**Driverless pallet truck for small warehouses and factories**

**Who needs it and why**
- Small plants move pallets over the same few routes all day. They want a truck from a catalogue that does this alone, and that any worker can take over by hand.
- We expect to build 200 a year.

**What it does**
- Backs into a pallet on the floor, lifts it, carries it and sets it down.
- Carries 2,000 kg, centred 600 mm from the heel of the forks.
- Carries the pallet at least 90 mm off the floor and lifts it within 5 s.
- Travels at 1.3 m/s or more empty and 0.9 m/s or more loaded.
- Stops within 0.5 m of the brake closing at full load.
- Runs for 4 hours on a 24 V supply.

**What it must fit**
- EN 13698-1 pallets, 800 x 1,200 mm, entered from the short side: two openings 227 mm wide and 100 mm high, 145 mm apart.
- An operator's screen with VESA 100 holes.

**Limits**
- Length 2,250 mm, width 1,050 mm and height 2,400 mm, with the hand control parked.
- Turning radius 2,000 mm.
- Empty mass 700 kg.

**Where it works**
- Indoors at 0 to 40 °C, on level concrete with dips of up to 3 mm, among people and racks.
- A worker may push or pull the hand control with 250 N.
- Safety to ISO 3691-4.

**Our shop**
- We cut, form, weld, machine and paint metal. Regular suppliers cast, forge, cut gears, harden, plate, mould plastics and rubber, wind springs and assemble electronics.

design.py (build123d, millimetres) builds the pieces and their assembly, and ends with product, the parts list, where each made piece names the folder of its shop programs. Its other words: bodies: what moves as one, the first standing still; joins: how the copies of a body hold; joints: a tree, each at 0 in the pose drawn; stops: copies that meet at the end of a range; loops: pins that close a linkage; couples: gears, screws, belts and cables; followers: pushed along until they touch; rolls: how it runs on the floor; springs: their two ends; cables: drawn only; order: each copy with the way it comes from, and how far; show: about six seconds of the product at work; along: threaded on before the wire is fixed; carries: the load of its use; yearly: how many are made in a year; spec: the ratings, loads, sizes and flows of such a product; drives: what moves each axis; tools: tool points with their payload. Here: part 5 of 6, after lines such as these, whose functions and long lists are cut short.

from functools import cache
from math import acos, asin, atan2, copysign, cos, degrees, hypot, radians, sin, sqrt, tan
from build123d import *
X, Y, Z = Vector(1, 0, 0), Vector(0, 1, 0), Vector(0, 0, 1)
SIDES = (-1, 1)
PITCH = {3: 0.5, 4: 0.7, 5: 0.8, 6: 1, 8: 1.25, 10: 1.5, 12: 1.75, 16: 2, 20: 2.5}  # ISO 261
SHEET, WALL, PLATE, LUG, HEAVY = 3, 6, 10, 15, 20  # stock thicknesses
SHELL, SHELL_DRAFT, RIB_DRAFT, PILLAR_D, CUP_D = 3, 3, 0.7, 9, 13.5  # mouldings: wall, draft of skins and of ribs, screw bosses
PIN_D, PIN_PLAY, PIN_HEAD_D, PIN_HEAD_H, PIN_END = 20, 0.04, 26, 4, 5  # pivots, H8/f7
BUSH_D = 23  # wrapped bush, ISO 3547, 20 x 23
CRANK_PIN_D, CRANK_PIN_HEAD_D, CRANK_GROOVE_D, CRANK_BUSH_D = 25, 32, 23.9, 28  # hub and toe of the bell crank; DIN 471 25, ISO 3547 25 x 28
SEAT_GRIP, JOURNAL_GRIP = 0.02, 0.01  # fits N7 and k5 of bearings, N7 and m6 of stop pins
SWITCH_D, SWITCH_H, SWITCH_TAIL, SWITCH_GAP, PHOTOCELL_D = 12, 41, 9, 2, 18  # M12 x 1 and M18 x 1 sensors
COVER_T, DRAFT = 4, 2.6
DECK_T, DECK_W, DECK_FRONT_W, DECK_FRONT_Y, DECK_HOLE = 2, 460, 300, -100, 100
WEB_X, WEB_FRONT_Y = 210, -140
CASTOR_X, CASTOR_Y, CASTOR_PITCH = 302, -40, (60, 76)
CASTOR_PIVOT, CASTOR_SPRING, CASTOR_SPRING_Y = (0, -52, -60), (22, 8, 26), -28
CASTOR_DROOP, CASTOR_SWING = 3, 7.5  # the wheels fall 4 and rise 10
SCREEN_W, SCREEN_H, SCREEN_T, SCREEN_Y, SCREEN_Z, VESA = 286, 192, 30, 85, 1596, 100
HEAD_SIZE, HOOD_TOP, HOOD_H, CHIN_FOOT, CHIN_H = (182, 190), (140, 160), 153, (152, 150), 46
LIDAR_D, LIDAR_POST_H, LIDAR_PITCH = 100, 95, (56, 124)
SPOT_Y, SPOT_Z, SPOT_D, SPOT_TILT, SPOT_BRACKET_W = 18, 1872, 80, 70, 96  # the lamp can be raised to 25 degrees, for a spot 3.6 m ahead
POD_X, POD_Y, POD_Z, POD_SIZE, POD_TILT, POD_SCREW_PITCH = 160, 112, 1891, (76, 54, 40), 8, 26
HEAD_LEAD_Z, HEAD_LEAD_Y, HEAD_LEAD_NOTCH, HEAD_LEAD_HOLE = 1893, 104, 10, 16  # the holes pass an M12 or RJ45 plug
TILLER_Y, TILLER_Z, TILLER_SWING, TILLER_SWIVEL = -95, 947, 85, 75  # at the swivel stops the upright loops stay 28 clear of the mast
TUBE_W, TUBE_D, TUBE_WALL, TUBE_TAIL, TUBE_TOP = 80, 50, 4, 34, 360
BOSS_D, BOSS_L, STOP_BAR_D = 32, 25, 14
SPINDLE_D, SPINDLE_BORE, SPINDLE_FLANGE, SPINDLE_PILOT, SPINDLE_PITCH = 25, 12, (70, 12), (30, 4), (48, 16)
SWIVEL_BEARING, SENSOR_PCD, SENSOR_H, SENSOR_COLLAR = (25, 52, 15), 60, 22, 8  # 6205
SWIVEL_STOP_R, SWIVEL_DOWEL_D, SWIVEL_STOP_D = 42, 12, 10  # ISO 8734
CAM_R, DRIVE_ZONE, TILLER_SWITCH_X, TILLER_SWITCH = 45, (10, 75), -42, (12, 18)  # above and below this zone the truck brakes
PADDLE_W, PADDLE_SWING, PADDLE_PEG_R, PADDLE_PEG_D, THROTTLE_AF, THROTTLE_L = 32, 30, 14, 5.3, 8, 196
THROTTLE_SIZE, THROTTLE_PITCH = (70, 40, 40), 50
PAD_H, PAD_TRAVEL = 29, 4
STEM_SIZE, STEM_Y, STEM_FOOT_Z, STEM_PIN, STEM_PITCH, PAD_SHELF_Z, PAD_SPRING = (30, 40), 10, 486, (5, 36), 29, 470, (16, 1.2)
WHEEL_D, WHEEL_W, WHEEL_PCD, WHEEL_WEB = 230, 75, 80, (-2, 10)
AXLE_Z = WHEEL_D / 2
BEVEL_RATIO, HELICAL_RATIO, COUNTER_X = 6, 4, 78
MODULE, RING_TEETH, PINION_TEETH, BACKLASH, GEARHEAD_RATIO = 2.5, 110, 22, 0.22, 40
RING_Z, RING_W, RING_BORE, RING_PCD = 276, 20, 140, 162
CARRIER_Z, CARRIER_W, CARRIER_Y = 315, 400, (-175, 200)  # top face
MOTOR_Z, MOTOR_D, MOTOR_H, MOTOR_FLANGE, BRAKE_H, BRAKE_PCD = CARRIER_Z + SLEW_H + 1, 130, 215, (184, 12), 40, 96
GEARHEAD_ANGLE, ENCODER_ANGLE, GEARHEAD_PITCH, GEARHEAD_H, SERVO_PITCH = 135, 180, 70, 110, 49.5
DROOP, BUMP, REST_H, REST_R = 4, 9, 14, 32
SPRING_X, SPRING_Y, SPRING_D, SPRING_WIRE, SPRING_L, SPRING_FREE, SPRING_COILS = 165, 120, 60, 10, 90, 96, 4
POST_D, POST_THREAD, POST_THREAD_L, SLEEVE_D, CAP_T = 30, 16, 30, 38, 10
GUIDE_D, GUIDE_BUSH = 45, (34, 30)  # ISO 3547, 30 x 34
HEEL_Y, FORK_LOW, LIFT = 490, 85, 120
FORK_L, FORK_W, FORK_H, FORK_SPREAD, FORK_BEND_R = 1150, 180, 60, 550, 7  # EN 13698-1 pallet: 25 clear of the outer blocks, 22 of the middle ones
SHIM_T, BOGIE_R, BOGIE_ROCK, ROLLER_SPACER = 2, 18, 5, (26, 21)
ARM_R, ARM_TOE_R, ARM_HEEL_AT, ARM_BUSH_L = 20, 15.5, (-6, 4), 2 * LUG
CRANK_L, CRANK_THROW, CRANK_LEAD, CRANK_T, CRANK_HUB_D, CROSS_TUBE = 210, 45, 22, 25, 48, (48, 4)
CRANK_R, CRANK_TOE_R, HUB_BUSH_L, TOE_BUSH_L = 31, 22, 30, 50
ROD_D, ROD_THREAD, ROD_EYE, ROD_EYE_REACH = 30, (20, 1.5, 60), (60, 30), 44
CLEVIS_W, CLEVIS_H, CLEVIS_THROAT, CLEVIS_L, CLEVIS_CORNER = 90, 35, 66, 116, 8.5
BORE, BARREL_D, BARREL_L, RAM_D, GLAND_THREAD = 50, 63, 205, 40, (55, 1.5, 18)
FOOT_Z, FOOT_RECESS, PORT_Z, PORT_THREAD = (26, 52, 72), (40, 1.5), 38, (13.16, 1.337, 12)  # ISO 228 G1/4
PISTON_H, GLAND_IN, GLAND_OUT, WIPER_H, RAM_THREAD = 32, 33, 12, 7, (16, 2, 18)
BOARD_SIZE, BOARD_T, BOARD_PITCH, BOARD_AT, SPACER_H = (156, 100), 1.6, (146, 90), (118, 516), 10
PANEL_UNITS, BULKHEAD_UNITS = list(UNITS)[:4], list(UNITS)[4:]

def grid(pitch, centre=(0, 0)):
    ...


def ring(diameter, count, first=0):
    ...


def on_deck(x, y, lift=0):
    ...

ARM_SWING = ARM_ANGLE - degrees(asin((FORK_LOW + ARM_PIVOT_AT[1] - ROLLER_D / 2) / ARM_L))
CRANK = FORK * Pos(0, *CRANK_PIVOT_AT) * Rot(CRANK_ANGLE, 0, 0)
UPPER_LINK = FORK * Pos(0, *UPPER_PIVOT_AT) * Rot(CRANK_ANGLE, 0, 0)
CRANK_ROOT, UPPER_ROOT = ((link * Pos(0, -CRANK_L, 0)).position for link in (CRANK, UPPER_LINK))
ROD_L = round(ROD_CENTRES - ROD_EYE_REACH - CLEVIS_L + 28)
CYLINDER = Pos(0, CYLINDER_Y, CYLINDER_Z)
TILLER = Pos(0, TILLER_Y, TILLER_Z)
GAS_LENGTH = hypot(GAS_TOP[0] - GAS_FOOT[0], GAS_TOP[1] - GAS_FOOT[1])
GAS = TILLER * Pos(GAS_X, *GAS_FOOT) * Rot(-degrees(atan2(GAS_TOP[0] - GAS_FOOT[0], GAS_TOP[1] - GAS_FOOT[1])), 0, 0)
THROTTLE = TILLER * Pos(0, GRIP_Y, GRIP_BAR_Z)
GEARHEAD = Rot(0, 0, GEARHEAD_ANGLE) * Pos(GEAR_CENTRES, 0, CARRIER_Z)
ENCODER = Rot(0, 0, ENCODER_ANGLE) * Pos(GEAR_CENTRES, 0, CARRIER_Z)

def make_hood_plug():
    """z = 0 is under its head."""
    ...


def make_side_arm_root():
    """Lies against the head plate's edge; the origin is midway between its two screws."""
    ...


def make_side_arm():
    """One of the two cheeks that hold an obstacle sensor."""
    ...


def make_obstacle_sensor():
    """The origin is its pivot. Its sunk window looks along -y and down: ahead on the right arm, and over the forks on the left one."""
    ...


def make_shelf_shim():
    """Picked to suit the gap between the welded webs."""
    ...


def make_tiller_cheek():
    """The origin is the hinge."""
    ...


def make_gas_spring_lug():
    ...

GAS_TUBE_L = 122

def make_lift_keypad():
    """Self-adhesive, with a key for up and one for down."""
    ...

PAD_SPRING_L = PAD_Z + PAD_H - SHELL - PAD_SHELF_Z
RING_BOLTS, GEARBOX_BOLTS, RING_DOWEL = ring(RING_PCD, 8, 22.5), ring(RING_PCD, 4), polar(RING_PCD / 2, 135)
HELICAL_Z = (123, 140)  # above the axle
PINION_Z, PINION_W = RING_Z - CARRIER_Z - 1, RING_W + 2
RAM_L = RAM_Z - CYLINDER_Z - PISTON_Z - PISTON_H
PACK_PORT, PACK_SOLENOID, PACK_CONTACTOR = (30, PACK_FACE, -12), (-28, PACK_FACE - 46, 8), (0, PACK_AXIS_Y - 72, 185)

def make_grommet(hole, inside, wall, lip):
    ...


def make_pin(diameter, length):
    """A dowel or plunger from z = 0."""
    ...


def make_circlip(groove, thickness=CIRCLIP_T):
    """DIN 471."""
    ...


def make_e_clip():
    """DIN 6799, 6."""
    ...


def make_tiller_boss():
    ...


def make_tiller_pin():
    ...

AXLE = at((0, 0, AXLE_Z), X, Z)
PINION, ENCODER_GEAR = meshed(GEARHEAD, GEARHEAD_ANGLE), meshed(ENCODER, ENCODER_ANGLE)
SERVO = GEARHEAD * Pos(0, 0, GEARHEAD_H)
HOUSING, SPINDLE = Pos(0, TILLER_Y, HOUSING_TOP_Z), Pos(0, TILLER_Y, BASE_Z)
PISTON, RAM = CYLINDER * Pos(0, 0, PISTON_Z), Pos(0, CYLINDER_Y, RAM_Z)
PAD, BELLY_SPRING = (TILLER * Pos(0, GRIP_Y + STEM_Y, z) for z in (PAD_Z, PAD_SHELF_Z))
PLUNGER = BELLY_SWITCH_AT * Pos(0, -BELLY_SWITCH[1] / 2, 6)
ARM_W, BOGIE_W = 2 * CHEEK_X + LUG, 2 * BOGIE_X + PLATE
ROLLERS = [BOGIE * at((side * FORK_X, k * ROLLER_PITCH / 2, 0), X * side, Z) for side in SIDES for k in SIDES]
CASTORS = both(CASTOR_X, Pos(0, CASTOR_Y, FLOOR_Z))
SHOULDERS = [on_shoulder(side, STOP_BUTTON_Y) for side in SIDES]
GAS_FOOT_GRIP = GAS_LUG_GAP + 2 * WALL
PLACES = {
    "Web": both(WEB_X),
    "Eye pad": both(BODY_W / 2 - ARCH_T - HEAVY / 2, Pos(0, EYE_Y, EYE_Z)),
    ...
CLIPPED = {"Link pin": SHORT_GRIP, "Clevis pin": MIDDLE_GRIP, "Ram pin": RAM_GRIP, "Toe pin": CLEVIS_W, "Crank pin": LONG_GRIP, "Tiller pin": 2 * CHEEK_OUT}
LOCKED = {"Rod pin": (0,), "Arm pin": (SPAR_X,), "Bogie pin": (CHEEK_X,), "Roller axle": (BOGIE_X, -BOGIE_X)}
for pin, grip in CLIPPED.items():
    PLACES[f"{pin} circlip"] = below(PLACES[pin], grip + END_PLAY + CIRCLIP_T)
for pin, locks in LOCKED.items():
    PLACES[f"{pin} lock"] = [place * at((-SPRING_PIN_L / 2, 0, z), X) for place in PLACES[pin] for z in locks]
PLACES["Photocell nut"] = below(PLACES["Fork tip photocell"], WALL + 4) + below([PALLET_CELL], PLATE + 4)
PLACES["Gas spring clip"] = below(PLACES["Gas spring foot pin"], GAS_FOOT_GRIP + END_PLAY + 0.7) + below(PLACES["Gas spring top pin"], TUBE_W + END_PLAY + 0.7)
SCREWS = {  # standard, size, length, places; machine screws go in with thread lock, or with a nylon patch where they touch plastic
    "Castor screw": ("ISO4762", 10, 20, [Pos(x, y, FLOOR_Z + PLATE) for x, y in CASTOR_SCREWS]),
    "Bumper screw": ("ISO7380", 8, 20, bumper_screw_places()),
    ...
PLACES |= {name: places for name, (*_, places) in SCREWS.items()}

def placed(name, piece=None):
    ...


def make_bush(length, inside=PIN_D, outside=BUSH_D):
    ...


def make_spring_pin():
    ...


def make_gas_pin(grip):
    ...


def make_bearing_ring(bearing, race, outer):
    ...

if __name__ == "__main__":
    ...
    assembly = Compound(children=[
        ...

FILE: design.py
        *placed("Hood plug", make_hood_plug()),  # Hood plug
        *placed("Side arm root", make_side_arm_root()),  # Side arm root
        *placed("Side arm grommet", make_grommet(HEAD_LEAD_HOLE, 7, WALL, 1.5)),  # Side arm grommet
        *placed("Side arm", make_side_arm()),  # Side arm
        *placed("Obstacle sensor", make_obstacle_sensor()),  # Obstacle sensor
        *placed("Shelf shim", make_shelf_shim()),  # Shelf shim
        *placed("Swivel bearing inner ring", make_bearing_ring(SWIVEL_BEARING, 33.6, outer=False)),  # Swivel bearing inner ring
        *placed("Swivel bearing outer ring", make_bearing_ring(SWIVEL_BEARING, 33.6, outer=True)),  # Swivel bearing outer ring
        *placed("Swivel stop", make_pin(SWIVEL_STOP_D + JOURNAL_GRIP, 20)),  # Swivel stop
        *placed("Tiller cheek", make_tiller_cheek()),  # Tiller cheek
        *placed("Gas spring lug", make_gas_spring_lug()),  # Gas spring lug
        *placed("Tiller boss", make_tiller_boss()),  # Tiller boss
        *placed("Tiller bush", make_bush(BOSS_L)),  # Tiller bush
        *placed("Lift keypad", make_lift_keypad()),  # Lift keypad
        *placed("Belly pad pin", make_pin(*STEM_PIN)),  # Belly pad pin
        *placed("Gas spring foot pin", make_gas_pin(GAS_FOOT_GRIP)),  # Gas spring foot pin
        *placed("Gas spring top pin", make_gas_pin(TUBE_W)),  # Gas spring top pin
        *placed("Tiller pin", make_tiller_pin()),  # Tiller pin
        *placed("Link pin circlip", make_circlip(PIN_D - 1)),  # Link pin circlip
        *placed("Clevis pin circlip", make_circlip(PIN_D - 1)),  # Clevis pin circlip
        *placed("Ram pin circlip", make_circlip(PIN_D - 1)),  # Ram pin circlip
        *placed("Toe pin circlip", make_circlip(CRANK_GROOVE_D)),  # Toe pin circlip
        *placed("Crank pin circlip", make_circlip(CRANK_GROOVE_D)),  # Crank pin circlip
        *placed("Tiller pin circlip", make_circlip(PIN_D - 1)),  # Tiller pin circlip
        *placed("Rod pin lock", make_spring_pin()),  # Rod pin lock
        *placed("Arm pin lock", make_spring_pin()),  # Arm pin lock
        *placed("Bogie pin lock", make_spring_pin()),  # Bogie pin lock
        *placed("Roller axle lock", make_spring_pin()),  # Roller axle lock
        *placed("Gas spring clip", make_e_clip()),  # Gas spring clip
        *placed("Castor screw"),  # Castor screw
        *placed("Bumper screw"),  # Bumper screw
        *placed("Hatch screw"),  # Hatch screw
        *placed("Guard screw"),  # Guard screw
        *placed("Scanner screw"),  # Scanner screw
        *placed("Wheel screw"),  # Wheel screw
        *placed("Slewing ring screw"),  # Slewing ring screw
        *placed("Gearbox screw"),  # Gearbox screw
        *placed("Drive unit screw"),  # Drive unit screw
        *placed("Brake screw"),  # Brake screw
        *placed("Gearhead screw"),  # Gearhead screw
        *placed("Steering motor screw"),  # Steering motor screw
        *placed("Pinion screw"),  # Pinion screw
        *placed("Encoder screw"),  # Encoder screw
        *placed("Post screw"),  # Post screw
        *placed("Spring cap screw"),  # Spring cap screw
        *placed("Pack screw"),  # Pack screw
        *placed("Bulkhead unit screw"),  # Bulkhead unit screw
        *placed("Plate unit screw"),  # Plate unit screw
        *placed("Electronics plate screw"),  # Electronics plate screw
        *placed("Board screw"),  # Board screw
        *placed("Battery screw"),  # Battery screw
        *placed("Sensor hub screw"),  # Sensor hub screw
        *placed("Bay lid screw"),  # Bay lid screw
        *placed("Charging plate screw"),  # Charging plate screw
        *placed("Cover screw"),  # Cover screw
        *placed("Deck screw"),  # Deck screw
        *placed("Mast screw"),  # Mast screw
        *placed("Screen screw"),  # Screen screw
        *placed("Lidar screw"),  # Lidar screw
        *placed("Hood screw"),  # Hood screw
        *placed("Chin screw"),  # Chin screw
        *placed("Side arm screw"),  # Side arm screw
        *placed("Obstacle sensor screw"),  # Obstacle sensor screw
        *placed("Spotlight screw"),  # Spotlight screw
        *placed("Spotlight bracket screw"),  # Spotlight bracket screw
        *placed("Shelf screw"),  # Shelf screw
        *placed("Tiller housing screw"),  # Tiller housing screw
        *placed("Tiller sensor screw"),  # Tiller sensor screw
        *placed("Tiller base screw"),  # Tiller base screw
        *placed("Fascia screw"),  # Fascia screw
        *placed("Lead clip screw"),  # Lead clip screw
        *placed("Tiller head screw"),  # Tiller head screw
        *placed("Throttle screw"),  # Throttle screw
        *placed("Wing screw"),  # Wing screw
        *placed("Grip screw"),  # Grip screw
        *placed("Pad guide screw"),  # Pad guide screw
        *placed("Top screw"),  # Top screw
        *placed("Belly switch screw"),  # Belly switch screw
    ])


# ---- Pieces ----
S355, S235, ALLOY, NYLON = "structural steel S355", "mild steel S235", "alloy steel 42CrMo4", "PA12"
PAINT, BLACK, RED, ZINC, BRIGHT, DARK = "#17181a paint", "#17181a plastic", "#d9261c plastic", "zinc steel", "steel", "blackened steel"


def made(material, finish, *names):
    return {name: {"folder": name.lower().replace(" ", "_"), "material": material, "finish": finish} for name in names}


def bought(name, finish, material, grams, *threads):
    return {"bought": name, "finish": finish, "material": material, "grams": grams} | ({"threads": list(threads)} if threads else {})


def thread(size, start, axis, length, pitch=None, male=False):
    return {"male": male, "d": size, "pitch": pitch or PITCH[size], "from": list(Vector(start)), "to": list(Vector(start) + axis * length)}


def wrapped_bush(length, inside=PIN_D, outside=BUSH_D):
    return bought(f"PTFE-lined wrapped bronze bush ISO 3547 {inside} x {outside} x {length}", "bronze", "phosphor bronze", round(0.007 * (outside ** 2 - inside ** 2) * length))


DRIVE_GEARBOX = "wheel drive gearbox, helical and bevel, 24:1, 400 N m"
TRACTION_MOTOR = "AC traction motor 24 V 1.5 kW 3000 rpm with drive encoder and safety encoder"
GEARHEAD_UNIT = "planetary gearbox size 80, 40:1"
SERVO_MOTOR = "servo motor 24 V 400 W 3000 rpm, 60 flange"
SLEWING_RING = "four-point slewing ring 140 x 240 with spigot, sealed"
BRAKE_UNIT = "spring-applied brake 24 V 25 W 16 N m"
ENCODER_UNIT = "multi-turn absolute encoder 24 V CANopen Safety, 38 x 10"
CASTOR_UNIT = "spring-loaded twin-wheel swivel castor 80 x 35, 600 kg, sprung 400 N + 50 N/mm"
DRIVE_WHEEL = "polyurethane drive wheel 230 x 75"
POWER_PACK = "hydraulic power pack 24 V 1.2 kW, 160 bar, 4.1 l/min"
SCANNER = "safety laser scanner 24 V 8 W, 270 degrees, with link to further scanners"
SCREEN_UNIT = "touch panel 12 inch 24 V 15 W, VESA 100"
SPOT_UNIT = "blue LED warning spotlight 24 V 8 W"
CHARGE_UNIT = "charging contact plate 2 poles 100 A"
GAS_SPRING = "gas spring 8/18, 300 N, with eyes"
DISCONNECT = "emergency disconnect switch 80 V 250 A"
KEY_SWITCH = "key selector switch 22 mm 24 V 10 A: off, automatic, manual, reset; two channels"
STOP_BUTTON = "emergency stop button 22 mm, 2 NC contacts"
TILLER_SENSOR = "hollow-shaft angle sensor 24 V, bore 25"
THROTTLE_UNIT = "throttle sensor 24 V with centring spring"
BELLY_UNIT = "subminiature changeover microswitch 24 V 3 A with overtravel plunger"
PROXIMITY = bought("inductive proximity switch M12 x 1, 24 V, range 4", "nickel", "brass", 35, thread(SWITCH_D, (0, 0, 0), -Z, SWITCH_TAIL, 1, male=True))
PHOTOCELL = bought("diffuse photocell M18 x 1, 24 V", "nickel", "brass", 50, thread(PHOTOCELL_D, (0, 0, -0.5), -Z, 41, 1, male=True))
CONTROL_BARREL, RING_NUT = thread(22, (0, 0, 0), -Z, COVER_T + 10, 1.5, male=True), thread(22, (0, 0, 0), -Z, 12, 1.5)
CIRCLIP = bought("circlip DIN 471 20 x 1.2", DARK, "spring steel", 1.2) | {"flexible": True}
LARGE_CIRCLIP = bought("circlip DIN 471 25 x 1.2", DARK, "spring steel", 1.5) | {"flexible": True}
SPRING_PIN = bought("spring pin ISO 8752 5 x 30", DARK, "spring steel", 3)

PIECES = {
    **made(S355, PAINT, "Floor plate", "Bulkhead", "Web", "Mast plate", "Eye pad", "Crank lug", "Cylinder lug", "Guard lug", "Side cover arm", "Front cover arm", "Carrier rest", "Castor pad", "Bumper pad", "Bumper foot", "Rear scanner pad",
           "Drive carrier", "Guide sleeve", "Steering stop post", "Steering finger", "Mast", "Mast foot", "Head plate", "Screen saddle", "Screen plate",
           "Tiller shelf", "Tiller base", "Tiller cheek", "Tiller stop bar", "Gas spring lug", "Switch tab", "Tiller arm", "Tiller boss", "Tiller cam",
           "Fork spar", "Heel plate", "Bay front", "Left bay side", "Right bay side", "Bay floor", "Ram rib", "Link lug", "Lift flag",
           "Bell crank", "Crank doubler", "Crank hub", "Cross tube", "Upper link", "Link tie", "Push rod", "Rod eye", "Roller cheek", "Cheek doubler", "Arm tie", "Bogie plate", "Cylinder foot", "Cylinder barrel"),
    **made(S235, PAINT, "Skirt", "Liner", "Arch", "Linkage guard", "Wheel hatch", "Bumper", "Deck", "Bay lid", "Fork channel", "Fork nose", "Side arm root", "Side arm", "Spotlight bracket", "Tiller fascia"),
    **made(S355, ZINC, "Rod clevis", "Spring cap", "Pinion washer", "Roller spacer", "Tiller housing", "Tiller spindle", "Shelf shim"),
    **made(S355, DARK, "Roller hub"),
    **made(ALLOY, DARK, "Link pin", "Clevis pin", "Ram pin", "Toe pin", "Crank pin", "Rod pin", "Arm pin", "Bogie pin", "Roller axle", "Tiller pin"),
    **made("steel C45", DARK, "Ring gear", "Steering pinion", "Encoder gear"),
    **made("steel C45", "chrome", "Ram", "Spring post"),
    **made("cast iron", DARK, "Cylinder gland"),
    **made("cast iron", BRIGHT, "Piston"),
    **made("stainless steel 304", "stainless steel", "Throttle shaft", "Pad rod"),
    **made("spring steel", DARK, "Suspension spring", "Belly spring"),
    **made("aluminium 6061-T6", "aluminium", "Electronics plate"),
    **made("acetal (POM)", "white plastic", "Pad guide"),
    **made("TPU", "#8a3b1c plastic", "Roller tyre"),
    **made("felt", "grey felt", "Friction ring"),
    **made("FR4", "green plastic", "IO board"),
    **made("ABS", BLACK, "Front cover", "Head hood", "Head chin"),
    **made("ABS", RED, "Left red panel", "Right red panel"),
    **made("PA6-GF30", BLACK, "Front shell", "Rear shell"),
    **made(NYLON, "#f08a1e plastic", "Left paddle", "Right paddle"),
    **made("ABS", "#b3202c plastic", "Belly pad"),
    # Drive and steering
    "Gearbox housing": bought(DRIVE_GEARBOX, "grey paint", "cast iron", 15000, *[thread(10, (x, y, RING_Z - AXLE_Z), -Z, 20) for x, y in RING_BOLTS],
                              *[thread(8, (x, y, RING_Z - AXLE_Z), -Z, 18) for x, y in GEARBOX_BOLTS]),
    "Gearbox output": bought(DRIVE_GEARBOX, BRIGHT, "steel", 2900, *[thread(12, (x, y, WHEEL_WEB[1]), Z, 13.8) for x, y in ring(WHEEL_PCD, 5)]),
    "Gearbox countershaft": bought(DRIVE_GEARBOX, BRIGHT, "steel", 1700),
    "Gearbox input": bought(DRIVE_GEARBOX, BRIGHT, "steel", 500),
    "Drive wheel rim": bought(DRIVE_WHEEL, "grey paint", "cast iron", 5000),
    "Drive wheel tyre": bought(DRIVE_WHEEL, "#8a3b1c rubber", "polyurethane", 1250),
    "Traction motor": bought(TRACTION_MOTOR, "aluminium", "aluminium", 11000, *[thread(5, (x, y, MOTOR_H), -Z, 13) for x, y in ring(BRAKE_PCD, 3, 60)]),
    "Traction rotor": bought(TRACTION_MOTOR, BRIGHT, "steel", 4700),
    "Brake": bought(BRAKE_UNIT, ZINC, "steel", 2100),
    "Brake disc": bought(BRAKE_UNIT, DARK, "steel", 250),
    "Slewing outer ring": bought(SLEWING_RING, BRIGHT, "steel", 3900),
    "Slewing inner ring": bought(SLEWING_RING, BRIGHT, "steel", 4500),
    "Gearhead": bought(GEARHEAD_UNIT, "aluminium", "steel", 1900, *[thread(5, (x, y, GEARHEAD_H), -Z, 12) for x, y in grid((SERVO_PITCH, SERVO_PITCH))]),
    "Gearhead output": bought(GEARHEAD_UNIT, BRIGHT, "steel", 650, thread(6, (0, 0, PINION_Z + 0.5), Z, 16.5)),
    "Gearhead input": bought(GEARHEAD_UNIT, BRIGHT, "steel", 300),
    "Steering motor": bought(SERVO_MOTOR, PAINT, "aluminium", 950),
    "Steering rotor": bought(SERVO_MOTOR, BRIGHT, "steel", 450),
    "Steering encoder": bought(ENCODER_UNIT, "aluminium", "aluminium", 120),
    "Encoder shaft": bought(ENCODER_UNIT, BRIGHT, "steel", 40),
    "Pinion key": bought("parallel key DIN 6885 B 6 x 6 x 18", BRIGHT, "steel", 5),
    "Encoder set screw": {"bought": "ISO4026 M4x8"},
    "Castor plate": bought(CASTOR_UNIT, ZINC, "steel", 560, *[thread(10, (x, y, 0), -Z, PLATE) for x, y in grid(CASTOR_PITCH)]),
    "Castor fork": bought(CASTOR_UNIT, ZINC, "steel", 560),
    "Castor arm": bought(CASTOR_UNIT, ZINC, "steel", 480),
    "Castor spring": bought(CASTOR_UNIT, "#c9a227 rubber", "polyurethane", 10),
    "Castor wheel": bought(CASTOR_UNIT, "#8a3b1c rubber", "polyurethane", 600),
    "Guide bush": wrapped_bush(GUIDE_BUSH[1], POST_D, GUIDE_BUSH[0]),
    "Ring gear dowel": {"bought": "ISO2338 8x20"},
    # Lift
    "Web bush": wrapped_bush(PLATE), "Link bush": wrapped_bush(PLATE), "Bogie bush": wrapped_bush(PLATE), "Arm bush": wrapped_bush(ARM_BUSH_L),
    "Hub bush": wrapped_bush(HUB_BUSH_L, CRANK_PIN_D, CRANK_BUSH_D), "Toe bush": wrapped_bush(TOE_BUSH_L, CRANK_PIN_D, CRANK_BUSH_D),
    "Crank bush": wrapped_bush(CRANK_T), "Cylinder bush": wrapped_bush(CRANK_T), "Tiller bush": wrapped_bush(BOSS_L),
    "Link pin circlip": CIRCLIP, "Clevis pin circlip": CIRCLIP, "Ram pin circlip": CIRCLIP, "Tiller pin circlip": CIRCLIP, "Toe pin circlip": LARGE_CIRCLIP, "Crank pin circlip": LARGE_CIRCLIP,
    **{f"{pin} lock": SPRING_PIN for pin in LOCKED},
    "Rod locknut": {"bought": "ISO4035 M20x1.5"},
    "Roller bearing inner ring": {"bought": "BEARING 6204"},
    "Roller bearing outer ring": {"bought": "BEARING 6204"},
    "Roller shim": bought("shim ring DIN 988 20 x 28 x 2", BRIGHT, "steel", 5),
    "Gland O-ring": {"bought": "ORING 45x2.5", "material": "rubber NBR"},
    "Rod wiper": bought("metal-cased rod wiper 40 x 50 x 7", "black rubber", "rubber NBR", 12),
    "Piston seal": bought("piston U-cup seal 50 x 40 x 6.3", "blue rubber", "rubber NBR", 6),
    "Guide ring": bought("split piston guide ring 50 x 47 x 9.8", "brown plastic", "PTFE", 6) | {"flexible": True},
    "Hose fitting": bought("swivel hose end DN6 with G1/4 stud and captive seal", ZINC, "steel", 70, thread(PORT_THREAD[0], (0, 0, 0), -Z, PORT_THREAD[2], PORT_THREAD[1], male=True)),
    "Power pack": bought(POWER_PACK, "grey paint", "steel", 10600, thread(PORT_THREAD[0], PACK_PORT, Y, PORT_THREAD[2] + 2, PORT_THREAD[1])),
    "Pack tank": bought(POWER_PACK, "white plastic", "HDPE", 1400),
    "Lifting eye": bought("eye bolt DIN 580 M16", ZINC, "steel", 280, thread(16, (0, 0, 0), -Z, 27, male=True)),
    "Bumper plug": bought("domed tube plug 38 x 3", BLACK, "TPE", 18),
    "Cross tube plug": bought("flat tube plug 48 x 4", BLACK, "TPE", 12),
    # Tiller
    "Swivel bearing inner ring": {"bought": "BEARING 6205"},
    "Swivel bearing outer ring": {"bought": "BEARING 6205"},
    "Spindle circlip": LARGE_CIRCLIP,
    "Swivel dowel": bought("hardened dowel pin ISO 8734 12 x 30", BRIGHT, "bearing steel 100Cr6", 26),
    "Swivel stop": bought("hardened dowel pin ISO 8734 10 x 20", BRIGHT, "bearing steel 100Cr6", 12),
    "Mast dowel": {"bought": "ISO2338 8x30"},
    "Gas spring rod": bought(GAS_SPRING, "chrome", "steel", 60),
    "Gas spring tube": bought(GAS_SPRING, PAINT, "steel", 110),
    "Gas spring foot pin": bought("grooved clevis pin 8 x 29", ZINC, "steel", 15),
    "Gas spring top pin": bought("grooved clevis pin 8 x 86", ZINC, "steel", 37),
    "Gas spring clip": {"bought": "DIN6799 6"},
    "Tiller sensor": bought(TILLER_SENSOR, BLACK, "PA6-GF30", 70),
    "Tiller sensor hub": bought(TILLER_SENSOR, "aluminium", "aluminium", 25, thread(4, (0, SPINDLE_D / 2, SENSOR_COLLAR / 2), Y, 4.5)),
    "Sensor set screw": {"bought": "ISO4026 M4x4"},
    "Throttle unit": bought(THROTTLE_UNIT, BLACK, "PA6-GF30", 110, *[thread(4, (side * THROTTLE_PITCH / 2, THROTTLE_SIZE[1] / 2, 0), -Y, 11) for side in SIDES]),
    "Throttle hub": bought(THROTTLE_UNIT, BLACK, "acetal (POM)", 10),
    "Belly switch": bought(BELLY_UNIT, BLACK, "PBT-GF30", 2),
    "Belly switch plunger": bought(BELLY_UNIT, RED, "acetal (POM)", 0.1),
    "Lift keypad": bought("self-adhesive two-key keypad 24 V", BLACK, "PC", 10),
    "Belly pad pin": bought("knurled pin for plastics 5 x 36", ZINC, "steel", 5.5),
    # Electrics
    "Battery": bought("LiFePO4 battery 24 V 200 Ah with BMS, fuse, thermistors and sockets of 350 A and 120 A", "#2c4f7c paint", "steel", 62000),
    "Sensor hub": bought("sensor distributor box 24 V, 3 inputs", BLACK, "PBT-GF30", 90),
    "Charging plate": bought(CHARGE_UNIT, BLACK, "PA6-GF30", 250),
    "Charging contact": bought(CHARGE_UNIT, "copper", "copper", 115),
    "Battery plug": bought("two-pole battery plug 350 A with auxiliary contacts", RED, "PC", 380),
    "Charging plug": bought("two-pole battery plug 120 A", RED, "PC", 80),
    "Minus busbar": bought("covered busbar 400 A with five studs", BLACK, "PA6-GF30", 380),
    "Main fuse": bought("fuse 200 A in holder", BLACK, "PA6-GF30", 150),
    "Control fuse": bought("fuse 10 A in holder", BLACK, "PA6-GF30", 40),
    "Steering fuse": bought("fuse 40 A in holder", BLACK, "PA6-GF30", 60),
    "Main contactor": bought("contactor 24 V 200 A with mirror contact", BLACK, "PA6-GF30", 650),
    "Traction drive": bought("AC motor controller 24 V 200 A, CANopen, safe torque off", "aluminium", "aluminium", 1900),
    "Steering drive": bought("servo drive 24 V 60 A, CANopen, safe torque off", "aluminium", "aluminium", 600),
    "Converter": bought("isolated DC converter 24 V to 24 V 200 W", "aluminium", "aluminium", 400),
    "Navigation computer": bought("fanless computer 24 V 35 W", "aluminium", "aluminium", 1400),
    "Safety controller": bought("safety controller with speed monitor 24 V 12 W", "#e6c200 plastic", "PC", 600),
    "Router": bought("5G router and Ethernet switch 24 V 8 W", PAINT, "aluminium", 300),
    "Speaker": bought("voice alarm 24 V 10 W", BLACK, "ABS", 300),
    "Board spacer": bought("hexagon spacer M3 x 10, male and female", "brass", "brass", 2, thread(3, (0, 0, 0), -Z, 6, male=True), thread(3, (0, 0, SPACER_H), -Z, 6.6)),
    "Grommet": bought("rubber grommet 40 x 34 x 10", "black rubber", "rubber EPDM", 7),
    "Battery lead entry": bought("split cable entry grommet 40 for three leads", "black rubber", "rubber EPDM", 18),
    "Signal lead entry": bought("split cable entry grommet 40 for one lead", "black rubber", "rubber EPDM", 21),
    "Motor lead entry": bought("split cable entry grommet 40 for five leads", "black rubber", "rubber EPDM", 18),
    "Side arm grommet": bought("split rubber grommet 16 x 7 x 6", "black rubber", "rubber EPDM", 2),
    "Screen lead sleeve": bought("rubber cable sleeve 24 x 18 x 16", "black rubber", "rubber EPDM", 4),
    "Disconnect knob": bought(DISCONNECT, RED, "PA6", 60, thread(22, (0, 0, 0), -Z, DECK_T + 10, 1.5, male=True)),
    "Disconnect switch": bought(DISCONNECT, BLACK, "PA6-GF30", 400, RING_NUT),
    "Key switch": bought(KEY_SWITCH, "chrome", "zinc", 45, CONTROL_BARREL),
    "Key switch contacts": bought(KEY_SWITCH, BLACK, "PA6-GF30", 30, RING_NUT),
    "Stop button": bought(STOP_BUTTON, RED, "PA6", 30, CONTROL_BARREL),
    "Stop button contacts": bought(STOP_BUTTON, BLACK, "PA6-GF30", 35, RING_NUT),
    "Stop button collar": bought("emergency stop collar 60 x 22.5", "#f0cf10 plastic", "PA6", 12),
    "Battery gauge": bought("battery gauge 24 V 1 W, 52 mm", BLACK, "ABS", 90),
    "Cover insert": bought("knurled flanged press-in insert M5", "brass", "brass", 6, thread(5, (0, 0, COVER_T), -Z, COVER_T + 4)),
    "Cover sleeve": bought("flanged spacer sleeve 6.2 x 9 x 4", ZINC, "steel", 2),
    "Light strip": bought("side-bending LED strip 24 V 2 W, 12 x 6", "#e8ecee plastic", "PVC", 15),
    "Safety scanner": bought(SCANNER, BLACK, "aluminium", 600),
    "Scanner window": bought(SCANNER, "#0b0c10 plastic", "PC", 150),
    "Safety edge": bought("self-adhesive pressure-sensitive safety edge 24 V, 8.2 kohm end resistor", "black rubber", "rubber EPDM", 300),
    "Edge grommet": bought("split rubber grommet 16 x 7 x 5", "black rubber", "rubber EPDM", 2),
    "Navigation lidar": bought("navigation lidar 24 V 10 W, 360 degrees", PAINT, "aluminium", 900),
    "Lidar post": bought("hexagon spacer M5 x 95, male and female", ZINC, "steel", 40, thread(5, (0, 0, 0), -Z, 9, male=True), thread(5, (0, 0, LIDAR_POST_H), -Z, 11)),
    "Hood post": bought("hexagon spacer M5 x 150, male and female", ZINC, "steel", 64, thread(5, (0, 0, 0), -Z, 9, male=True), thread(5, (0, 0, HOOD_H - SHELL), -Z, 11)),
    "Hood plug": bought("domed snap-in blanking plug 8", "#e8ecee plastic", "TPE", 0.6),
    "Obstacle sensor": bought("time-of-flight obstacle camera 24 V 5 W, 90 x 70 degrees", BLACK, "aluminium", 230, *[thread(5, (0, side * POD_SIZE[1] / 2, 0), Y * -side, 10) for side in SIDES]),
    "Spotlight": bought(SPOT_UNIT, PAINT, "aluminium", 330, *[thread(6, (side * SPOT_BRACKET_W / 2, 0, 0), X * -side, 12) for side in SIDES]),
    "Spotlight lens": bought(SPOT_UNIT, "#2a45ff plastic", "PC", 45),
    "Screen case": bought(SCREEN_UNIT, "#d4d7d9 paint", "aluminium", 1700, *[thread(4, (x, y, -SCREEN_T), Z, 10) for x, y in grid((VESA, VESA))]),
    "Screen bezel": bought(SCREEN_UNIT, BLACK, "PC", 35),
    "Screen display": bought(SCREEN_UNIT, "#f6f3f6 plastic", "glass", 290),
    "Steering limit switch": PROXIMITY, "Lift limit switch": PROXIMITY,
    "Tiller switch": bought("short inductive safety switch M12 x 1, 24 V, range 4, two monitored outputs", "nickel", "brass", 25, thread(SWITCH_D, (0, 0, 0), -Z, TILLER_SWITCH[1], 1, male=True)),
    "Fork tip photocell": PHOTOCELL, "Pallet photocell": PHOTOCELL,
    "Photocell nut": bought("sensor lock nut M18 x 1", "nickel", "brass", 8, thread(PHOTOCELL_D, (0, 0, 0), Z, 4, 1)),
    **{name: {"bought": f"{standard} {'' if standard == 'TAPPING' else 'M'}{size}x{length}", "finish": ZINC} for name, (standard, size, length, _) in SCREWS.items()},
}
PIECES["Push rod"]["threads"] = [thread(ROD_THREAD[0], (0, 0, ROD_L), -Z, ROD_THREAD[2], ROD_THREAD[1], male=True)]
PIECES["Rod clevis"]["threads"] = [thread(ROD_THREAD[0], (0, CLEVIS_L, 0), -Y, CLEVIS_L - CLEVIS_THROAT, ROD_THREAD[1])]
# Gland and piston are screwed home with thread lock.
PIECES["Cylinder barrel"]["threads"] = [thread(GLAND_THREAD[0], (0, 0, 0), -Z, GLAND_THREAD[2], GLAND_THREAD[1])]
PIECES["Cylinder gland"]["threads"] = [thread(GLAND_THREAD[0], (0, 0, -4), -Z, GLAND_THREAD[2] - 5, GLAND_THREAD[1], male=True)]
PIECES["Ram"]["threads"] = [thread(RAM_THREAD[0], (0, 0, -RAM_L - 4), -Z, RAM_THREAD[2] - 4, male=True)]
PIECES["Piston"]["threads"] = [thread(RAM_THREAD[0], (0, 0, PISTON_H), -Z, RAM_THREAD[2] + 1)]


# ---- Bodies ----
def every(*names):
    return [f"{name}-{k + 1}" for name in names for k in range(len(PLACES.get(name, [name])))]


def share(k, count, *names):
    """The k-th of count equal shares of the copies of each name."""
    return [copy for name in names for n, copy in enumerate(every(name)) if n * count // len(PLACES[name]) == k]


def numbered(numbers, *names):
    return [f"{name}-{number}" for name in names for number in numbers]


HANDS = list(enumerate(("left", "right")))
ROLLER_NAMES = list(enumerate(f"{hand} {end} roller" for _, hand in HANDS for end in ("front", "rear")))
CASTOR_WHEELS = list(enumerate(f"{hand} castor wheel {k}" for _, hand in HANDS for k in (1, 2)))
FORK_WELDMENT = ("Fork channel", "Fork nose", "Fork spar", "Heel plate", "Bay front", "Left bay side", "Right bay side", "Bay floor", "Ram rib", "Link lug", "Lift flag")

BODIES = {
    "chassis": ["Floor plate-1"],
    "carrier": every("Drive carrier", "Guide sleeve", "Steering stop post", "Slewing outer ring", "Slewing ring screw", "Steering limit switch", "Gearhead", "Gearhead screw",
                     "Steering motor", "Steering motor screw", "Steering encoder", "Encoder screw", "Guide bush"),
    "drive unit": every("Slewing inner ring", "Ring gear", "Ring gear dowel", "Gearbox housing", "Gearbox screw", "Traction motor", "Drive unit screw", "Steering finger", "Brake", "Brake screw"),
    "drive wheel": every("Gearbox output", "Drive wheel rim", "Drive wheel tyre", "Wheel screw"),
    "countershaft": every("Gearbox countershaft"),
    "traction rotor": every("Traction rotor", "Gearbox input", "Brake disc"),
    "pinion": every("Gearhead output", "Pinion key", "Steering pinion", "Pinion washer", "Pinion screw"),
    "steering rotor": every("Steering rotor", "Gearhead input"),
    "encoder": every("Encoder shaft", "Encoder gear", "Encoder set screw"),
    **{f"{hand} castor": share(k, 2, "Castor fork", "Castor spring") for k, hand in HANDS},
    **{f"{hand} castor arm": share(k, 2, "Castor arm") for k, hand in HANDS},
    **{name: share(k, 4, "Castor wheel") for k, name in CASTOR_WHEELS},
    "barrel": every("Cylinder foot", "Cylinder barrel", "Cylinder gland", "Gland O-ring", "Rod wiper") + numbered([1], "Cylinder bush", "Hose fitting"),
    "ram": every("Ram", "Piston", "Piston seal", "Guide ring") + numbered([2], "Cylinder bush"),
    "crank": every("Bell crank", "Crank doubler", "Crank hub", "Cross tube", "Cross tube plug", "Crank bush", "Toe bush", "Hub bush"),
    "fork frame": every(*FORK_WELDMENT, "Link bush", "Bay lid", "Bay lid screw", "Battery", "Battery screw", "Battery plug", "Charging plug", "Charging plate", "Charging contact", "Charging plate screw",
                        "Fork tip photocell", "Pallet photocell", "Photocell nut", "Sensor hub", "Sensor hub screw", "Crank pin", "Crank pin circlip", "Arm pin", "Arm pin lock") + every("Ram pin", "Ram pin circlip") + ["Battery lead entry-2"],
    **{f"{hand} links": share(k, 2, "Upper link", "Link tie") + numbered([k + 1, k + 3], "Link pin", "Link pin circlip") for k, hand in HANDS},
    **{f"{hand} rod": share(k, 2, "Push rod", "Rod eye", "Rod clevis", "Rod locknut", "Rod pin", "Rod pin lock", "Toe pin", "Toe pin circlip") for k, hand in HANDS},
    **{f"{hand} roller arm": share(k, 2, "Roller cheek", "Cheek doubler", "Arm tie", "Arm bush", "Bogie pin", "Bogie pin lock") for k, hand in HANDS},
    **{f"{hand} bogie": share(k, 2, "Bogie plate", "Bogie bush", "Roller axle", "Roller axle lock", "Roller spacer", "Roller shim", "Roller bearing inner ring") for k, hand in HANDS},
    **{name: share(k, 4, "Roller hub", "Roller tyre", "Roller bearing outer ring") for k, name in ROLLER_NAMES},
    "tiller base": every("Tiller spindle", "Swivel bearing inner ring", "Spindle circlip", "Tiller sensor hub", "Sensor set screw", "Tiller base", "Tiller cheek", "Tiller stop bar", "Gas spring lug", "Swivel dowel",
                         "Switch tab", "Tiller switch", "Tiller fascia", "Fascia screw", "Tiller base screw", "Tiller pin", "Tiller pin circlip", "Gas spring foot pin") + ["Gas spring clip-1"],
    "tiller": every("Tiller arm", "Tiller boss", "Tiller cam", "Tiller bush", "Gas spring top pin", "Front shell", "Rear shell", "Lift keypad", "Throttle unit", "Belly switch",
                    "Belly spring", "Pad guide", "Pad guide screw", "Lead clip screw", "Tiller head screw", "Throttle screw", "Wing screw", "Grip screw", "Top screw", "Belly switch screw") + ["Gas spring clip-2"],
    "gas rod": every("Gas spring rod"),
    "gas tube": every("Gas spring tube"),
    "throttle": every("Throttle shaft", "Throttle hub", "Left paddle", "Right paddle"),
    "belly pad": every("Belly pad", "Belly pad pin", "Pad rod"),
    "plunger": every("Belly switch plunger"),
}


# ---- Joins ----
def joined(how, name, to, *others):
    """Each copy of a name, to the copy or copies of the others that its share belongs to."""
    count = len(every(name))
    return [[copy, mate, how] for k, copy in enumerate(every(name)) for other in (to, *others) for mate in [every(other)[k * len(every(other)) // count]]]


JOINS = [
    *joined("weld", "Bulkhead", "Floor plate", "Skirt", "Liner", "Arch", "Mast plate"), *joined("weld", "Floor plate", "Skirt", "Liner"), *joined("weld", "Arch", "Mast plate"),

    *joined("weld", "Web", "Floor plate", "Bulkhead", "Mast plate"), *joined("weld", "Eye pad", "Bulkhead", "Arch"),
    *joined("weld", "Crank lug", "Bulkhead"), *joined("weld", "Cylinder lug", "Bulkhead"), *joined("weld", "Guard lug", "Bulkhead"),
    *joined("weld", "Side cover arm", "Arch"), *joined("weld", "Rear scanner pad", "Arch"), *joined("weld", "Front cover arm", "Web"), *joined("weld", "Carrier rest", "Web", "Floor plate"),
    *joined("weld", "Castor pad", "Floor plate"), *joined("weld", "Bumper pad", "Skirt", "Floor plate"), *joined("weld", "Bumper foot", "Bumper"), *joined("press", "Bumper plug", "Bumper"),
    *joined("glue", "Safety edge", "Bumper"), *joined("press", "Web bush", "Web"), ["Motor lead entry-1", "Web-2", "press"],
    *joined("weld", "Guide sleeve", "Drive carrier"), *joined("press", "Guide bush", "Guide sleeve"), *joined("press", "Ring gear dowel", "Gearbox housing"), *joined("weld", "Steering stop post", "Drive carrier"),
    *joined("weld", "Fork spar", "Fork channel", "Fork nose", "Heel plate", "Bay floor", "Bay front"), *joined("weld", "Fork nose", "Fork channel"), *joined("weld", "Fork channel", "Heel plate"),
    *[joint for plate in ("Heel plate", "Bay front") for joint in joined("weld", plate, "Left bay side", "Right bay side", "Bay floor")],
    *joined("weld", "Bay floor", "Left bay side", "Right bay side"),
    *joined("weld", "Ram rib", "Bay front"), *joined("weld", "Link lug", "Bay front"), *joined("weld", "Lift flag", "Bay front"), *joined("press", "Link bush", "Link lug"),
    *joined("weld", "Bell crank", "Crank hub", "Cross tube"), *joined("press", "Hub bush", "Crank hub"), *joined("press", "Cross tube plug", "Cross tube"),
    *joined("weld", "Crank doubler", "Bell crank", "Crank hub"), *joined("press", "Crank bush", "Bell crank"), *joined("press", "Toe bush", "Bell crank"), *joined("press", "Crank doubler", "Toe bush"),
    *joined("weld", "Cheek doubler", "Roller cheek", "Arm tie"),
    *joined("weld", "Upper link", "Link tie"), *joined("weld", "Push rod", "Rod eye"), *joined("weld", "Roller cheek", "Arm tie"), *joined("press", "Arm bush", "Roller cheek", "Cheek doubler"), *joined("press", "Bogie bush", "Bogie plate"),
    *joined("overmould", "Roller tyre", "Roller hub"), *joined("press", "Roller bearing outer ring", "Roller hub"),
    *joined("press", "Rod pin lock", "Rod eye", "Rod pin"), *joined("press", "Arm pin lock", "Arm pin"), *joined("press", "Bogie pin lock", "Bogie pin"),
    *joined("press", "Roller axle lock", "Roller axle"),
    *[[copy, f"{plate}-{outer}", "press"] for lock, plate in (("Arm pin lock", "Fork spar"), ("Bogie pin lock", "Roller cheek")) for copy, outer in zip(every(lock), (1, 4))],
    *[[copy, f"Bogie plate-{plate}", "press"] for copy, plate in zip(every("Roller axle lock"), (1, 2, 1, 2, 4, 3, 4, 3))],
    *[join for pin in CLIPPED for join in joined("snap", f"{pin} circlip", pin)],
    *joined("weld", "Cylinder barrel", "Cylinder foot"), *joined("press", "Rod wiper", "Cylinder gland"),
    *joined("press", "Gland O-ring", "Cylinder gland"),  # it is stretched into its groove
    *joined("press", "Pack tank", "Power pack"),  # the pack's own band clamp holds it
    *joined("glue", "Screen case", "Screen bezel", "Screen display"), *joined("glue", "Charging contact", "Charging plate"),  # fixed as their makers sell them
    ["Battery lead entry-1", "Bulkhead-1", "press"], ["Battery lead entry-2", "Bay front-1", "press"],
    *joined("press", "Battery", "Battery plug", "Charging plug"),  # their sprung contacts hold them
    ["Cylinder bush-1", "Cylinder foot-1", "press"], ["Cylinder bush-2", "Ram-1", "press"],
    *joined("weld", "Mast", "Mast foot", "Head plate"), *joined("weld", "Screen saddle", "Mast", "Screen plate"), *joined("press", "Mast dowel", "Mast plate"),
    *joined("press", "Screen lead sleeve", "Screen plate", "Mast"), *joined("snap", "Hood plug", "Head hood"),
    *joined("weld", "Side arm", "Side arm root"), *joined("press", "Cover insert", "Front cover"), *joined("snap", "Battery gauge", "Deck"),
    *joined("glue", "Front cover", "Left red panel", "Right red panel"), *joined("glue", "Light strip", "Front cover"),
    *joined("press", "Swivel bearing outer ring", "Tiller housing"), *joined("press", "Swivel bearing inner ring", "Tiller spindle"), *joined("press", "Swivel stop", "Tiller housing"),
    *joined("press", "Swivel dowel", "Tiller base"), *joined("glue", "Friction ring", "Tiller housing"),
    *joined("weld", "Tiller cheek", "Tiller base", "Tiller stop bar"), *joined("weld", "Gas spring lug", "Tiller base"), ["Switch tab-1", "Tiller cheek-1", "weld"],
    *joined("weld", "Tiller boss", "Tiller arm"), *joined("weld", "Tiller cam", "Tiller arm"), *joined("press", "Tiller bush", "Tiller boss"), *joined("glue", "Lift keypad", "Rear shell"),
    *joined("press", "Belly pad pin", "Belly pad"), *joined("press", "Pad rod", "Belly pad"),
]


# ---- Joints ----
def point(place):
    return list(place.position if isinstance(place, Location) else Vector(place))


def joint(name, on, moves, place, axis, limits=None, kind="hinge", **more):
    return {"name": name, "type": kind, "on": on, "moves": moves, "at": point(place), "axis": list(axis)} | ({"range": list(limits)} if limits else {}) | more


def loop(first, second, place):
    return {"between": [first, second], "at": point(place), "axis": list(X)}


JOINTS = [
    joint("suspension", "chassis", "carrier", PLACES["Guide bush"][1], Z, (-DROOP, BUMP), "slide"),
    joint("steering", "carrier", "drive unit", (0, 0, CARRIER_Z), Z, (-90, 90)),
    joint("traction", "drive unit", "drive wheel", AXLE, X),
    joint("countershaft", "drive unit", "countershaft", (COUNTER_X, 0, AXLE_Z + HELICAL_Z[0]), Z),
    joint("traction rotor", "drive unit", "traction rotor", (0, 0, MOTOR_Z), Z),
    joint("pinion", "carrier", "pinion", GEARHEAD, Z),
    joint("steering rotor", "carrier", "steering rotor", SERVO, Z),
    joint("encoder", "carrier", "encoder", ENCODER, Z),
    *[joint(f"{hand} castor", "chassis", f"{hand} castor", CASTORS[k], Z) for k, hand in HANDS],
    *[joint(f"{hand} castor arm", f"{hand} castor", f"{hand} castor arm", CASTORS[k] * Pos(CASTOR_PIVOT), X, (-CASTOR_DROOP, CASTOR_SWING)) for k, hand in HANDS],
    *[joint(name, f"{HANDS[k // 2][1]} castor arm", name, PLACES["Castor wheel"][k], X) for k, name in CASTOR_WHEELS],
    joint("barrel", "chassis", "barrel", CYLINDER, X),
    joint("lift", "barrel", "ram", PISTON, Z, (-LIFT, 0), "slide"),
    joint("crank", "chassis", "crank", CRANK_ROOT, X),
    joint("fork frame", "crank", "fork frame", CRANK, X),
    *[joint(f"{hand} links", "chassis", f"{hand} links", UPPER_ROOT + X * SIDES[k] * WEB_X, X) for k, hand in HANDS],
    *[joint(f"{hand} rod", "crank", f"{hand} rod", PLACES["Rod clevis"][k], X) for k, hand in HANDS],
    *[joint(f"{hand} roller arm", "fork frame", f"{hand} roller arm", PLACES["Arm pin"][k], X) for k, hand in HANDS],
    *[joint(f"{hand} bogie", f"{hand} roller arm", f"{hand} bogie", PLACES["Bogie pin"][k], X, (-ARM_SWING - BOGIE_ROCK, BOGIE_ROCK), holds_by="load") for k, hand in HANDS],
    *[joint(name, f"{HANDS[k // 2][1]} bogie", name, ROLLERS[k], X) for k, name in ROLLER_NAMES],
    # Steering is by wire: at the swivel stops the wheel stands at 90 degrees.
    joint("tiller swivel", "chassis", "tiller base", SPINDLE, Z, (-TILLER_SWIVEL, TILLER_SWIVEL), holds_by=["Friction ring-1", "Tiller spindle-1"]),
    joint("tiller", "tiller base", "tiller", TILLER, X, (0, TILLER_SWING), holds_by="hand"),  # let go, it is raised by its gas spring
    joint("gas rod", "tiller base", "gas rod", GAS, X),
    joint("gas spring", "gas rod", "gas tube", GAS * Pos(0, 0, GAS_TUBE_L - 20), Plane(GAS).z_dir, kind="slide"),
    joint("throttle", "tiller", "throttle", THROTTLE, X, (-PADDLE_SWING, PADDLE_SWING), holds_by="hand"),  # let go, it is centred by the spring in the throttle unit
    joint("belly pad", "tiller", "belly pad", PAD, Z, (-PAD_TRAVEL, 0), "slide"),
    joint("plunger", "tiller", "plunger", PLUNGER, Z, (-PAD_TRAVEL, 0), "slide"),
]
LOOPS = [
    loop("ram", "fork frame", RAM),
    *[loop(f"{hand} links", "fork frame", PLACES["Link lug"][k]) for k, hand in HANDS],
    *[loop(f"{hand} rod", f"{hand} roller arm", PLACES["Rod eye"][k]) for k, hand in HANDS],
    loop("gas tube", "tiller", GAS * Pos(0, 0, GAS_LENGTH)),
]
STOPS = [{"joint": name, "at": value, "between": list(pair)} for name, value, *pair in (
    ("suspension", -DROOP, "Guide sleeve-1", "Carrier rest-1"), ("suspension", BUMP, "Guide sleeve-1", "Spring cap-1"),
    *[(f"{hand} castor arm", end, f"Castor arm-{k + 1}", f"Castor fork-{k + 1}") for k, hand in HANDS for end in (-CASTOR_DROOP, CASTOR_SWING)],
    ("lift", -LIFT, "Piston-1", "Cylinder foot-1"), ("lift", 0, "Piston-1", "Cylinder gland-1"),
    ("tiller swivel", -TILLER_SWIVEL, "Swivel dowel-1", "Swivel stop-1"), ("tiller swivel", TILLER_SWIVEL, "Swivel dowel-1", "Swivel stop-2"),
    ("tiller", 0, "Tiller arm-1", "Tiller stop bar-1"), ("tiller", TILLER_SWING, "Tiller arm-1", "Tiller stop bar-1"),
    ("throttle", -PADDLE_SWING, "Right paddle-1", "Front shell-1"), ("throttle", PADDLE_SWING, "Right paddle-1", "Rear shell-1"),
    ("belly pad", -PAD_TRAVEL, "Belly pad-1", "Rear shell-1"), ("belly pad", 0, "Belly pad pin-1", "Front shell-1"))]
COUPLES = [
    {"follows": "countershaft", "drive": "traction", "ratio": BEVEL_RATIO, "between": ["Gearbox countershaft-1", "Gearbox output-1"], "unit": True},
    {"follows": "traction rotor", "drive": "countershaft", "ratio": -HELICAL_RATIO, "between": ["Gearbox input-1", "Gearbox countershaft-1"], "unit": True},
    {"follows": "pinion", "drive": "steering", "ratio": -RING_TEETH / PINION_TEETH, "between": ["Steering pinion-1", "Ring gear-1"]},
    {"follows": "steering rotor", "drive": "pinion", "ratio": GEARHEAD_RATIO, "between": ["Gearhead input-1", "Gearhead output-1"], "unit": True},
    {"follows": "encoder", "drive": "steering", "ratio": -RING_TEETH / PINION_TEETH, "between": ["Encoder gear-1", "Ring gear-1"]},
]
SPRINGS = [
    *[{"copy": copy, "from": ["carrier", point(place)], "to": ["chassis", point(place * Pos(0, 0, SPRING_L))]} for copy, place in zip(every("Suspension spring"), PLACES["Suspension spring"])],
    *[{"copy": f"Castor spring-{k + 1}", "from": [f"{hand} castor arm", point(place)], "to": [f"{hand} castor", point(place * Pos(0, 0, CASTOR_SPRING[2]))]} for (k, hand), place in zip(HANDS, PLACES["Castor spring"])],
    {"copy": "Belly spring-1", "from": ["tiller", point(BELLY_SPRING)], "to": ["belly pad", point(BELLY_SPRING * Pos(0, 0, PAD_SPRING_L))]},
]


# ---- Order of assembly ----
def put(way, travel, *copies):
    return {"put": [copy if "-" in copy[-3:] or "@" in copy else f"{copy}-1" for copy in copies], "from": list(Vector(way)), "travel": travel}


def first(*copies):
    return {"put": put(Z, 0, *copies)["put"]}


def group(name, *steps):
    return {"group": name, "steps": list(steps)}


def led_in(path, *copies):
    return first(*copies) | {"path": [list(Vector(move)) for move in path]}


def along_axis(name, travel, only=None):
    """Steps for copies that come in along their own z, one step a direction; a negative travel brings them from behind."""
    ways = {}
    for copy, place in zip(every(name), PLACES[name]):
        if only is None or copy in only:
            ways.setdefault(tuple(round(c, 5) for c in Plane(place).z_dir * (1 if travel > 0 else -1)), []).append(copy)
    return [put(way, abs(travel), *copies) for way, copies in ways.items()]


def screwed(*names):
    return [step for name in names for step in along_axis(name, SCREWS[name][2] + 3)]


def pinned(name, *numbers):
    """A headed pin and its circlip."""
    numbers = numbers or range(1, len(PLACES[name]) + 1)
    return along_axis(name, CLIPPED[name] + 10, numbered(numbers, name)) + along_axis(f"{name} circlip", -10, numbered(numbers, f"{name} circlip"))


def locked(name, travel, hand=None, drive=-40):
    """Plain pins and their spring pins, all or those of one hand."""
    return [step for piece, way in ((name, travel), (f"{name} lock", drive)) for step in along_axis(piece, way, None if hand is None else share(hand, 2, piece))]


def roller_steps(k):
    way, (inner, outer) = Plane(ROLLERS[k]).z_dir, (share(k, 4, f"Roller bearing {ring} ring") for ring in ("inner", "outer"))
    return group(ROLLER_NAMES[k][1], first(f"Roller hub-{k + 1}"), first(f"Roller tyre-{k + 1}") | {"in_place": "poured"}, put(-way, 16, inner[0], outer[0]), put(way, 70, f"Roller spacer-{k + 1}"), put(way, 16, inner[1], outer[1]))


def bogie_steps(k, hand):
    mine = lambda name: share(k, 2, name)
    return group(f"{hand} bogie", first(*mine("Bogie plate")), *along_axis("Bogie bush", 12, mine("Bogie bush")),
                 put(Z, 70, *[f"@{name}" for n, name in ROLLER_NAMES if n // 2 == k]), put(Z, 60, *mine("Roller shim")), *locked("Roller axle", BOGIE_W + 5, k))


def rod_steps(k, hand):
    way = Plane(PLACES["Push rod"][k]).z_dir
    return group(f"{hand} rod", first(f"Rod eye-{k + 1}"), put(way, 10, f"Push rod-{k + 1}"), put(way, 50, f"Rod locknut-{k + 1}"), put(way, 40, f"Rod clevis-{k + 1}"))


def arm_steps(k, hand):
    mine = lambda name: share(k, 2, name)
    return group(f"{hand} roller arm", first(*mine("Arm tie")), *[put(X * side, 26, copy) for name in ("Cheek doubler", "Roller cheek") for side, copy in zip(SIDES, mine(name))], *along_axis("Arm bush", 33, mine("Arm bush")),
                 put(-Z, 120, f"@{hand} bogie"), *locked("Bogie pin", ARM_W + 5, k), put(-Y, 60, f"@{hand} rod"), *locked("Rod pin", ARM_W + 5, k, 40))


SHOULDER_WAYS = [Plane(place).z_dir for place in SHOULDERS]
DECK_UP = Plane(on_deck(0, 0)).z_dir
ORDER = [
    # Chassis
    first("Floor plate"), put(Y, 20, "Bulkhead"), put(-Y, 490, "Skirt"), put(Z, 20, "Liner"), put(Z, 20, *every("Castor pad", "Carrier rest")), put(-Z, 80, *every("Bumper pad")),
    put(Z, 130, *every("Web")), put(Z, 20, "Mast plate"), put(-Y, 20, *every("Eye pad")), put(Z, 700, "Arch"),
    put(Y, 20, *every("Crank lug", "Cylinder lug", "Guard lug")),
    *[put(X * SIDES[k], 20, f"Rear scanner pad-{k + 1}") for k, _ in HANDS],
    *[put(X * SIDES[k], 20, *share(k, 2, "Front cover arm")) for k, _ in HANDS], *[put(X * -SIDES[k], 20, *share(k, 2, "Side cover arm")) for k, _ in HANDS],
    *along_axis("Web bush", 12), put(-Y, 16, "Grommet", "Signal lead entry", "Battery lead entry-1"), put(X, 16, "Motor lead entry", "Edge grommet"), put(Z, 32, *every("Mast dowel")),
    put(-Z, 120, *every("Castor plate", "Castor fork", "Castor arm", "Castor spring", "Castor wheel")), led_in([Z * 90, Y * -300], *every("Castor screw")),
    # Drive unit
    group("drive unit",
          first("Gearbox housing", "Gearbox input", "Gearbox countershaft", "Gearbox output"), put(-X, 70, "Drive wheel rim", "Drive wheel tyre"), *screwed("Wheel screw"), put(Z, 12, "Ring gear dowel"), put(Z, 75, "Ring gear")),
    group("carrier",
          first("Drive carrier"), put(-Z, 20, *every("Guide sleeve")), put(Z, 20, *every("Steering stop post")), put(-Z, 32, *numbered([1, 3], "Guide bush")), put(Z, 32, *numbered([2, 4], "Guide bush")),
          put(Z, 25, "Slewing outer ring", "Slewing inner ring"), *screwed("Slewing ring screw"),
          put(Z, 12, *every("Steering limit switch")), put(-Z, 75, "@drive unit"), *screwed("Gearbox screw"), put(Z, 45, "Traction motor", "Traction rotor"), put(X, 30, "Steering finger"), *screwed("Drive unit screw"),
          put(Z, 20, "Brake", "Brake disc"), *screwed("Brake screw"),
          put(Z, 45, "Gearhead", "Gearhead output", "Gearhead input"), *screwed("Gearhead screw"), put(Plane(PINION).x_dir, 8, "Pinion key"), put(-Z, 25, "Steering pinion"), put(-Z, 10, "Pinion washer"), *screwed("Pinion screw"),
          put(Z, 30, "Steering motor", "Steering rotor"), *screwed("Steering motor screw"), put(Z, 50, "Steering encoder", "Encoder shaft"), *screwed("Encoder screw"),
          put(-Z, 25, "Encoder gear"), put(Plane(ENCODER_GEAR).x_dir, 10, "Encoder set screw")),
    led_in([Z * 130, Y * -45, Z * 110, Y * -600], "@carrier"),  # the sleeves line the posts up before these are tightened
    led_in([Z * 250, Y * -450], *every("Spring post")), *screwed("Post screw"), put(Z, 105, *every("Suspension spring")), put(Z, 95, *every("Spring cap")), *screwed("Spring cap screw"),
    # Power pack and electrics on the bulkhead
    led_in([Y * -30, Z * 135, Y * -450], "Power pack", "Pack tank"), *screwed("Pack screw"), *along_axis("Hose fitting", 14, ["Hose fitting-2"]),
    led_in([Y * -30, Z * 140, Y * -450], BULKHEAD_UNITS[0]), put(-Y, 30, *BULKHEAD_UNITS[1:]), *screwed("Bulkhead unit screw"), put(Y, 12, *every("Lift limit switch")),
    # Lift cylinder
    group("ram", first("Cylinder gland"), put(Z, 10, "Rod wiper"), put(-Z, 10, "Gland O-ring"), put(Z, 200, "Ram"), *along_axis("Cylinder bush", 28, ["Cylinder bush-2"]), put(-Z, 20, "Piston"), put(-Z, 15, "Piston seal"), put(-Z, 30, "Guide ring")),
    group("cylinder", first("Cylinder foot"), put(Z, 22, "Cylinder barrel"), *along_axis("Cylinder bush", 28, ["Cylinder bush-1"]), *along_axis("Hose fitting", 14, ["Hose fitting-1"]), put(Z, 70, "@ram")),
    put(Y, 70, "@cylinder"), *pinned("Clevis pin", 3),
    # Linkage and fork frame
    *[roller_steps(k) for k, _ in ROLLER_NAMES], *[steps(k, hand) for steps in (bogie_steps, rod_steps, arm_steps) for k, hand in HANDS],
    group("linkage",
          first("Cross tube"), *[put(X * SIDES[k], 40, f"Bell crank-{k + 1}") for k, _ in HANDS], *[put(X * SIDES[k], 90, f"Crank hub-{k + 1}") for k, _ in HANDS],
          put(-X, 60, *numbered([1, 3], "Crank doubler")), put(X, 60, *numbered([2, 4], "Crank doubler")),
          *along_axis("Crank bush", 28), *along_axis("Toe bush", 56), *along_axis("Hub bush", 33), *along_axis("Cross tube plug", 18), put(Y, 70, "@left roller arm", "@right roller arm"), *pinned("Toe pin")),
    group("fork frame",
          first("Heel plate"), put(-Z, 20, *every("Fork channel")), put(-Z, 20, *every("Fork nose")), put(-Z, 180, *every("Fork spar")), put(Z, 20, "Bay floor"), put(-Y, 20, "Bay front"),
          put(-X, 20, "Left bay side"), put(X, 20, "Right bay side"), put(-Y, 20, *every("Ram rib", "Link lug", "Lift flag")), *along_axis("Link bush", 12), put(-Y, 16, "Battery lead entry-2"),
          put(-Y, 12, *every("Fork tip photocell")), put(-Y, 12, "Pallet photocell"), put(-Y, 44, *every("Photocell nut")), put(-Y, 10, "Sensor hub"), *screwed("Sensor hub screw"), put(-Z, 220, "@linkage"), *pinned("Crank pin"), *locked("Arm pin", FORK_W + 5)),
    *[group(f"{hand} links", first(f"Link tie-{k + 1}"), *[put(X * side, 10, copy) for side, copy in zip(SIDES, share(k, 2, "Upper link"))]) for k, hand in HANDS],
    put(Plane(UPPER_LINK).y_dir, 200, "@left links", "@right links"), *pinned("Link pin", 1, 2),
    put(Y, 140, "@fork frame"), *pinned("Clevis pin", 1, 2), *pinned("Ram pin"), *pinned("Link pin", 3, 4),
    put(Z, 480, "Battery"), *screwed("Battery screw"), put(X, 28, "Battery plug", "Charging plug"), put(X, 10, "Charging plate", *every("Charging contact")), *screwed("Charging plate screw"), put(Z, 10, "Bay lid"), *screwed("Bay lid screw"),
    # Tiller swivel and electronics plate
    group("swivel",
          first("Tiller shelf"), put(Z, 70, "Tiller housing"), *screwed("Tiller housing screw"), put(Z, 12, *every("Swivel stop")),
          put(Z, 18, "Swivel bearing inner ring-1", "Swivel bearing outer ring-1"), put(-Z, 18, "Swivel bearing inner ring-2", "Swivel bearing outer ring-2"), put(Z, 12, "Friction ring"),
          put(Z, 110, "Tiller spindle"), put(-Z, 35, "Spindle circlip"), put(-Z, 35, "Tiller sensor", "Tiller sensor hub"), *screwed("Tiller sensor screw"), put(Y, 8, "Sensor set screw")),
    put(-Y, 110, "@swivel"), put(-Y, 110, *every("Shelf shim")), *screwed("Shelf screw"),
    group("electronics", first("Electronics plate"), put(-Y, 10, *PANEL_UNITS), *screwed("Plate unit screw"), put(-Y, 8, *every("Board spacer")), put(-Y, 10, "IO board"), *screwed("Board screw")),
    put(-Y, 20, "@electronics"), *screwed("Electronics plate screw"), put(-Y, 20, "Safety scanner", "Scanner window"),
    *[put(X * SIDES[k], 20, *numbered([k + 2], "Safety scanner", "Scanner window")) for k, _ in HANDS], *screwed("Scanner screw"),
    # Mast
    group("mast",
          first("Mast foot"), put(Z, 10, "Mast"), put(-Y, 50, *every("Screen saddle")), put(-Y, 10, "Screen plate"), put(Z, 10, "Head plate"),
          put(-Y, 18, "Screen lead sleeve"), put(-Y, 10, "Screen case", "Screen bezel", "Screen display"), *screwed("Screen screw"),
          put(Z, 12, *every("Lidar post")), put(Z, 10, "Navigation lidar"), *screwed("Lidar screw"), put(Z, 12, *every("Hood post"))),
    put(Z, 20, "@mast"), *screwed("Mast screw"),
    put(Z, 210, "Head hood"), *screwed("Hood screw"), *along_axis("Hood plug", 10), led_in([Z * -50, Y * -160], "Head chin"), *along_axis("Chin screw", 60),
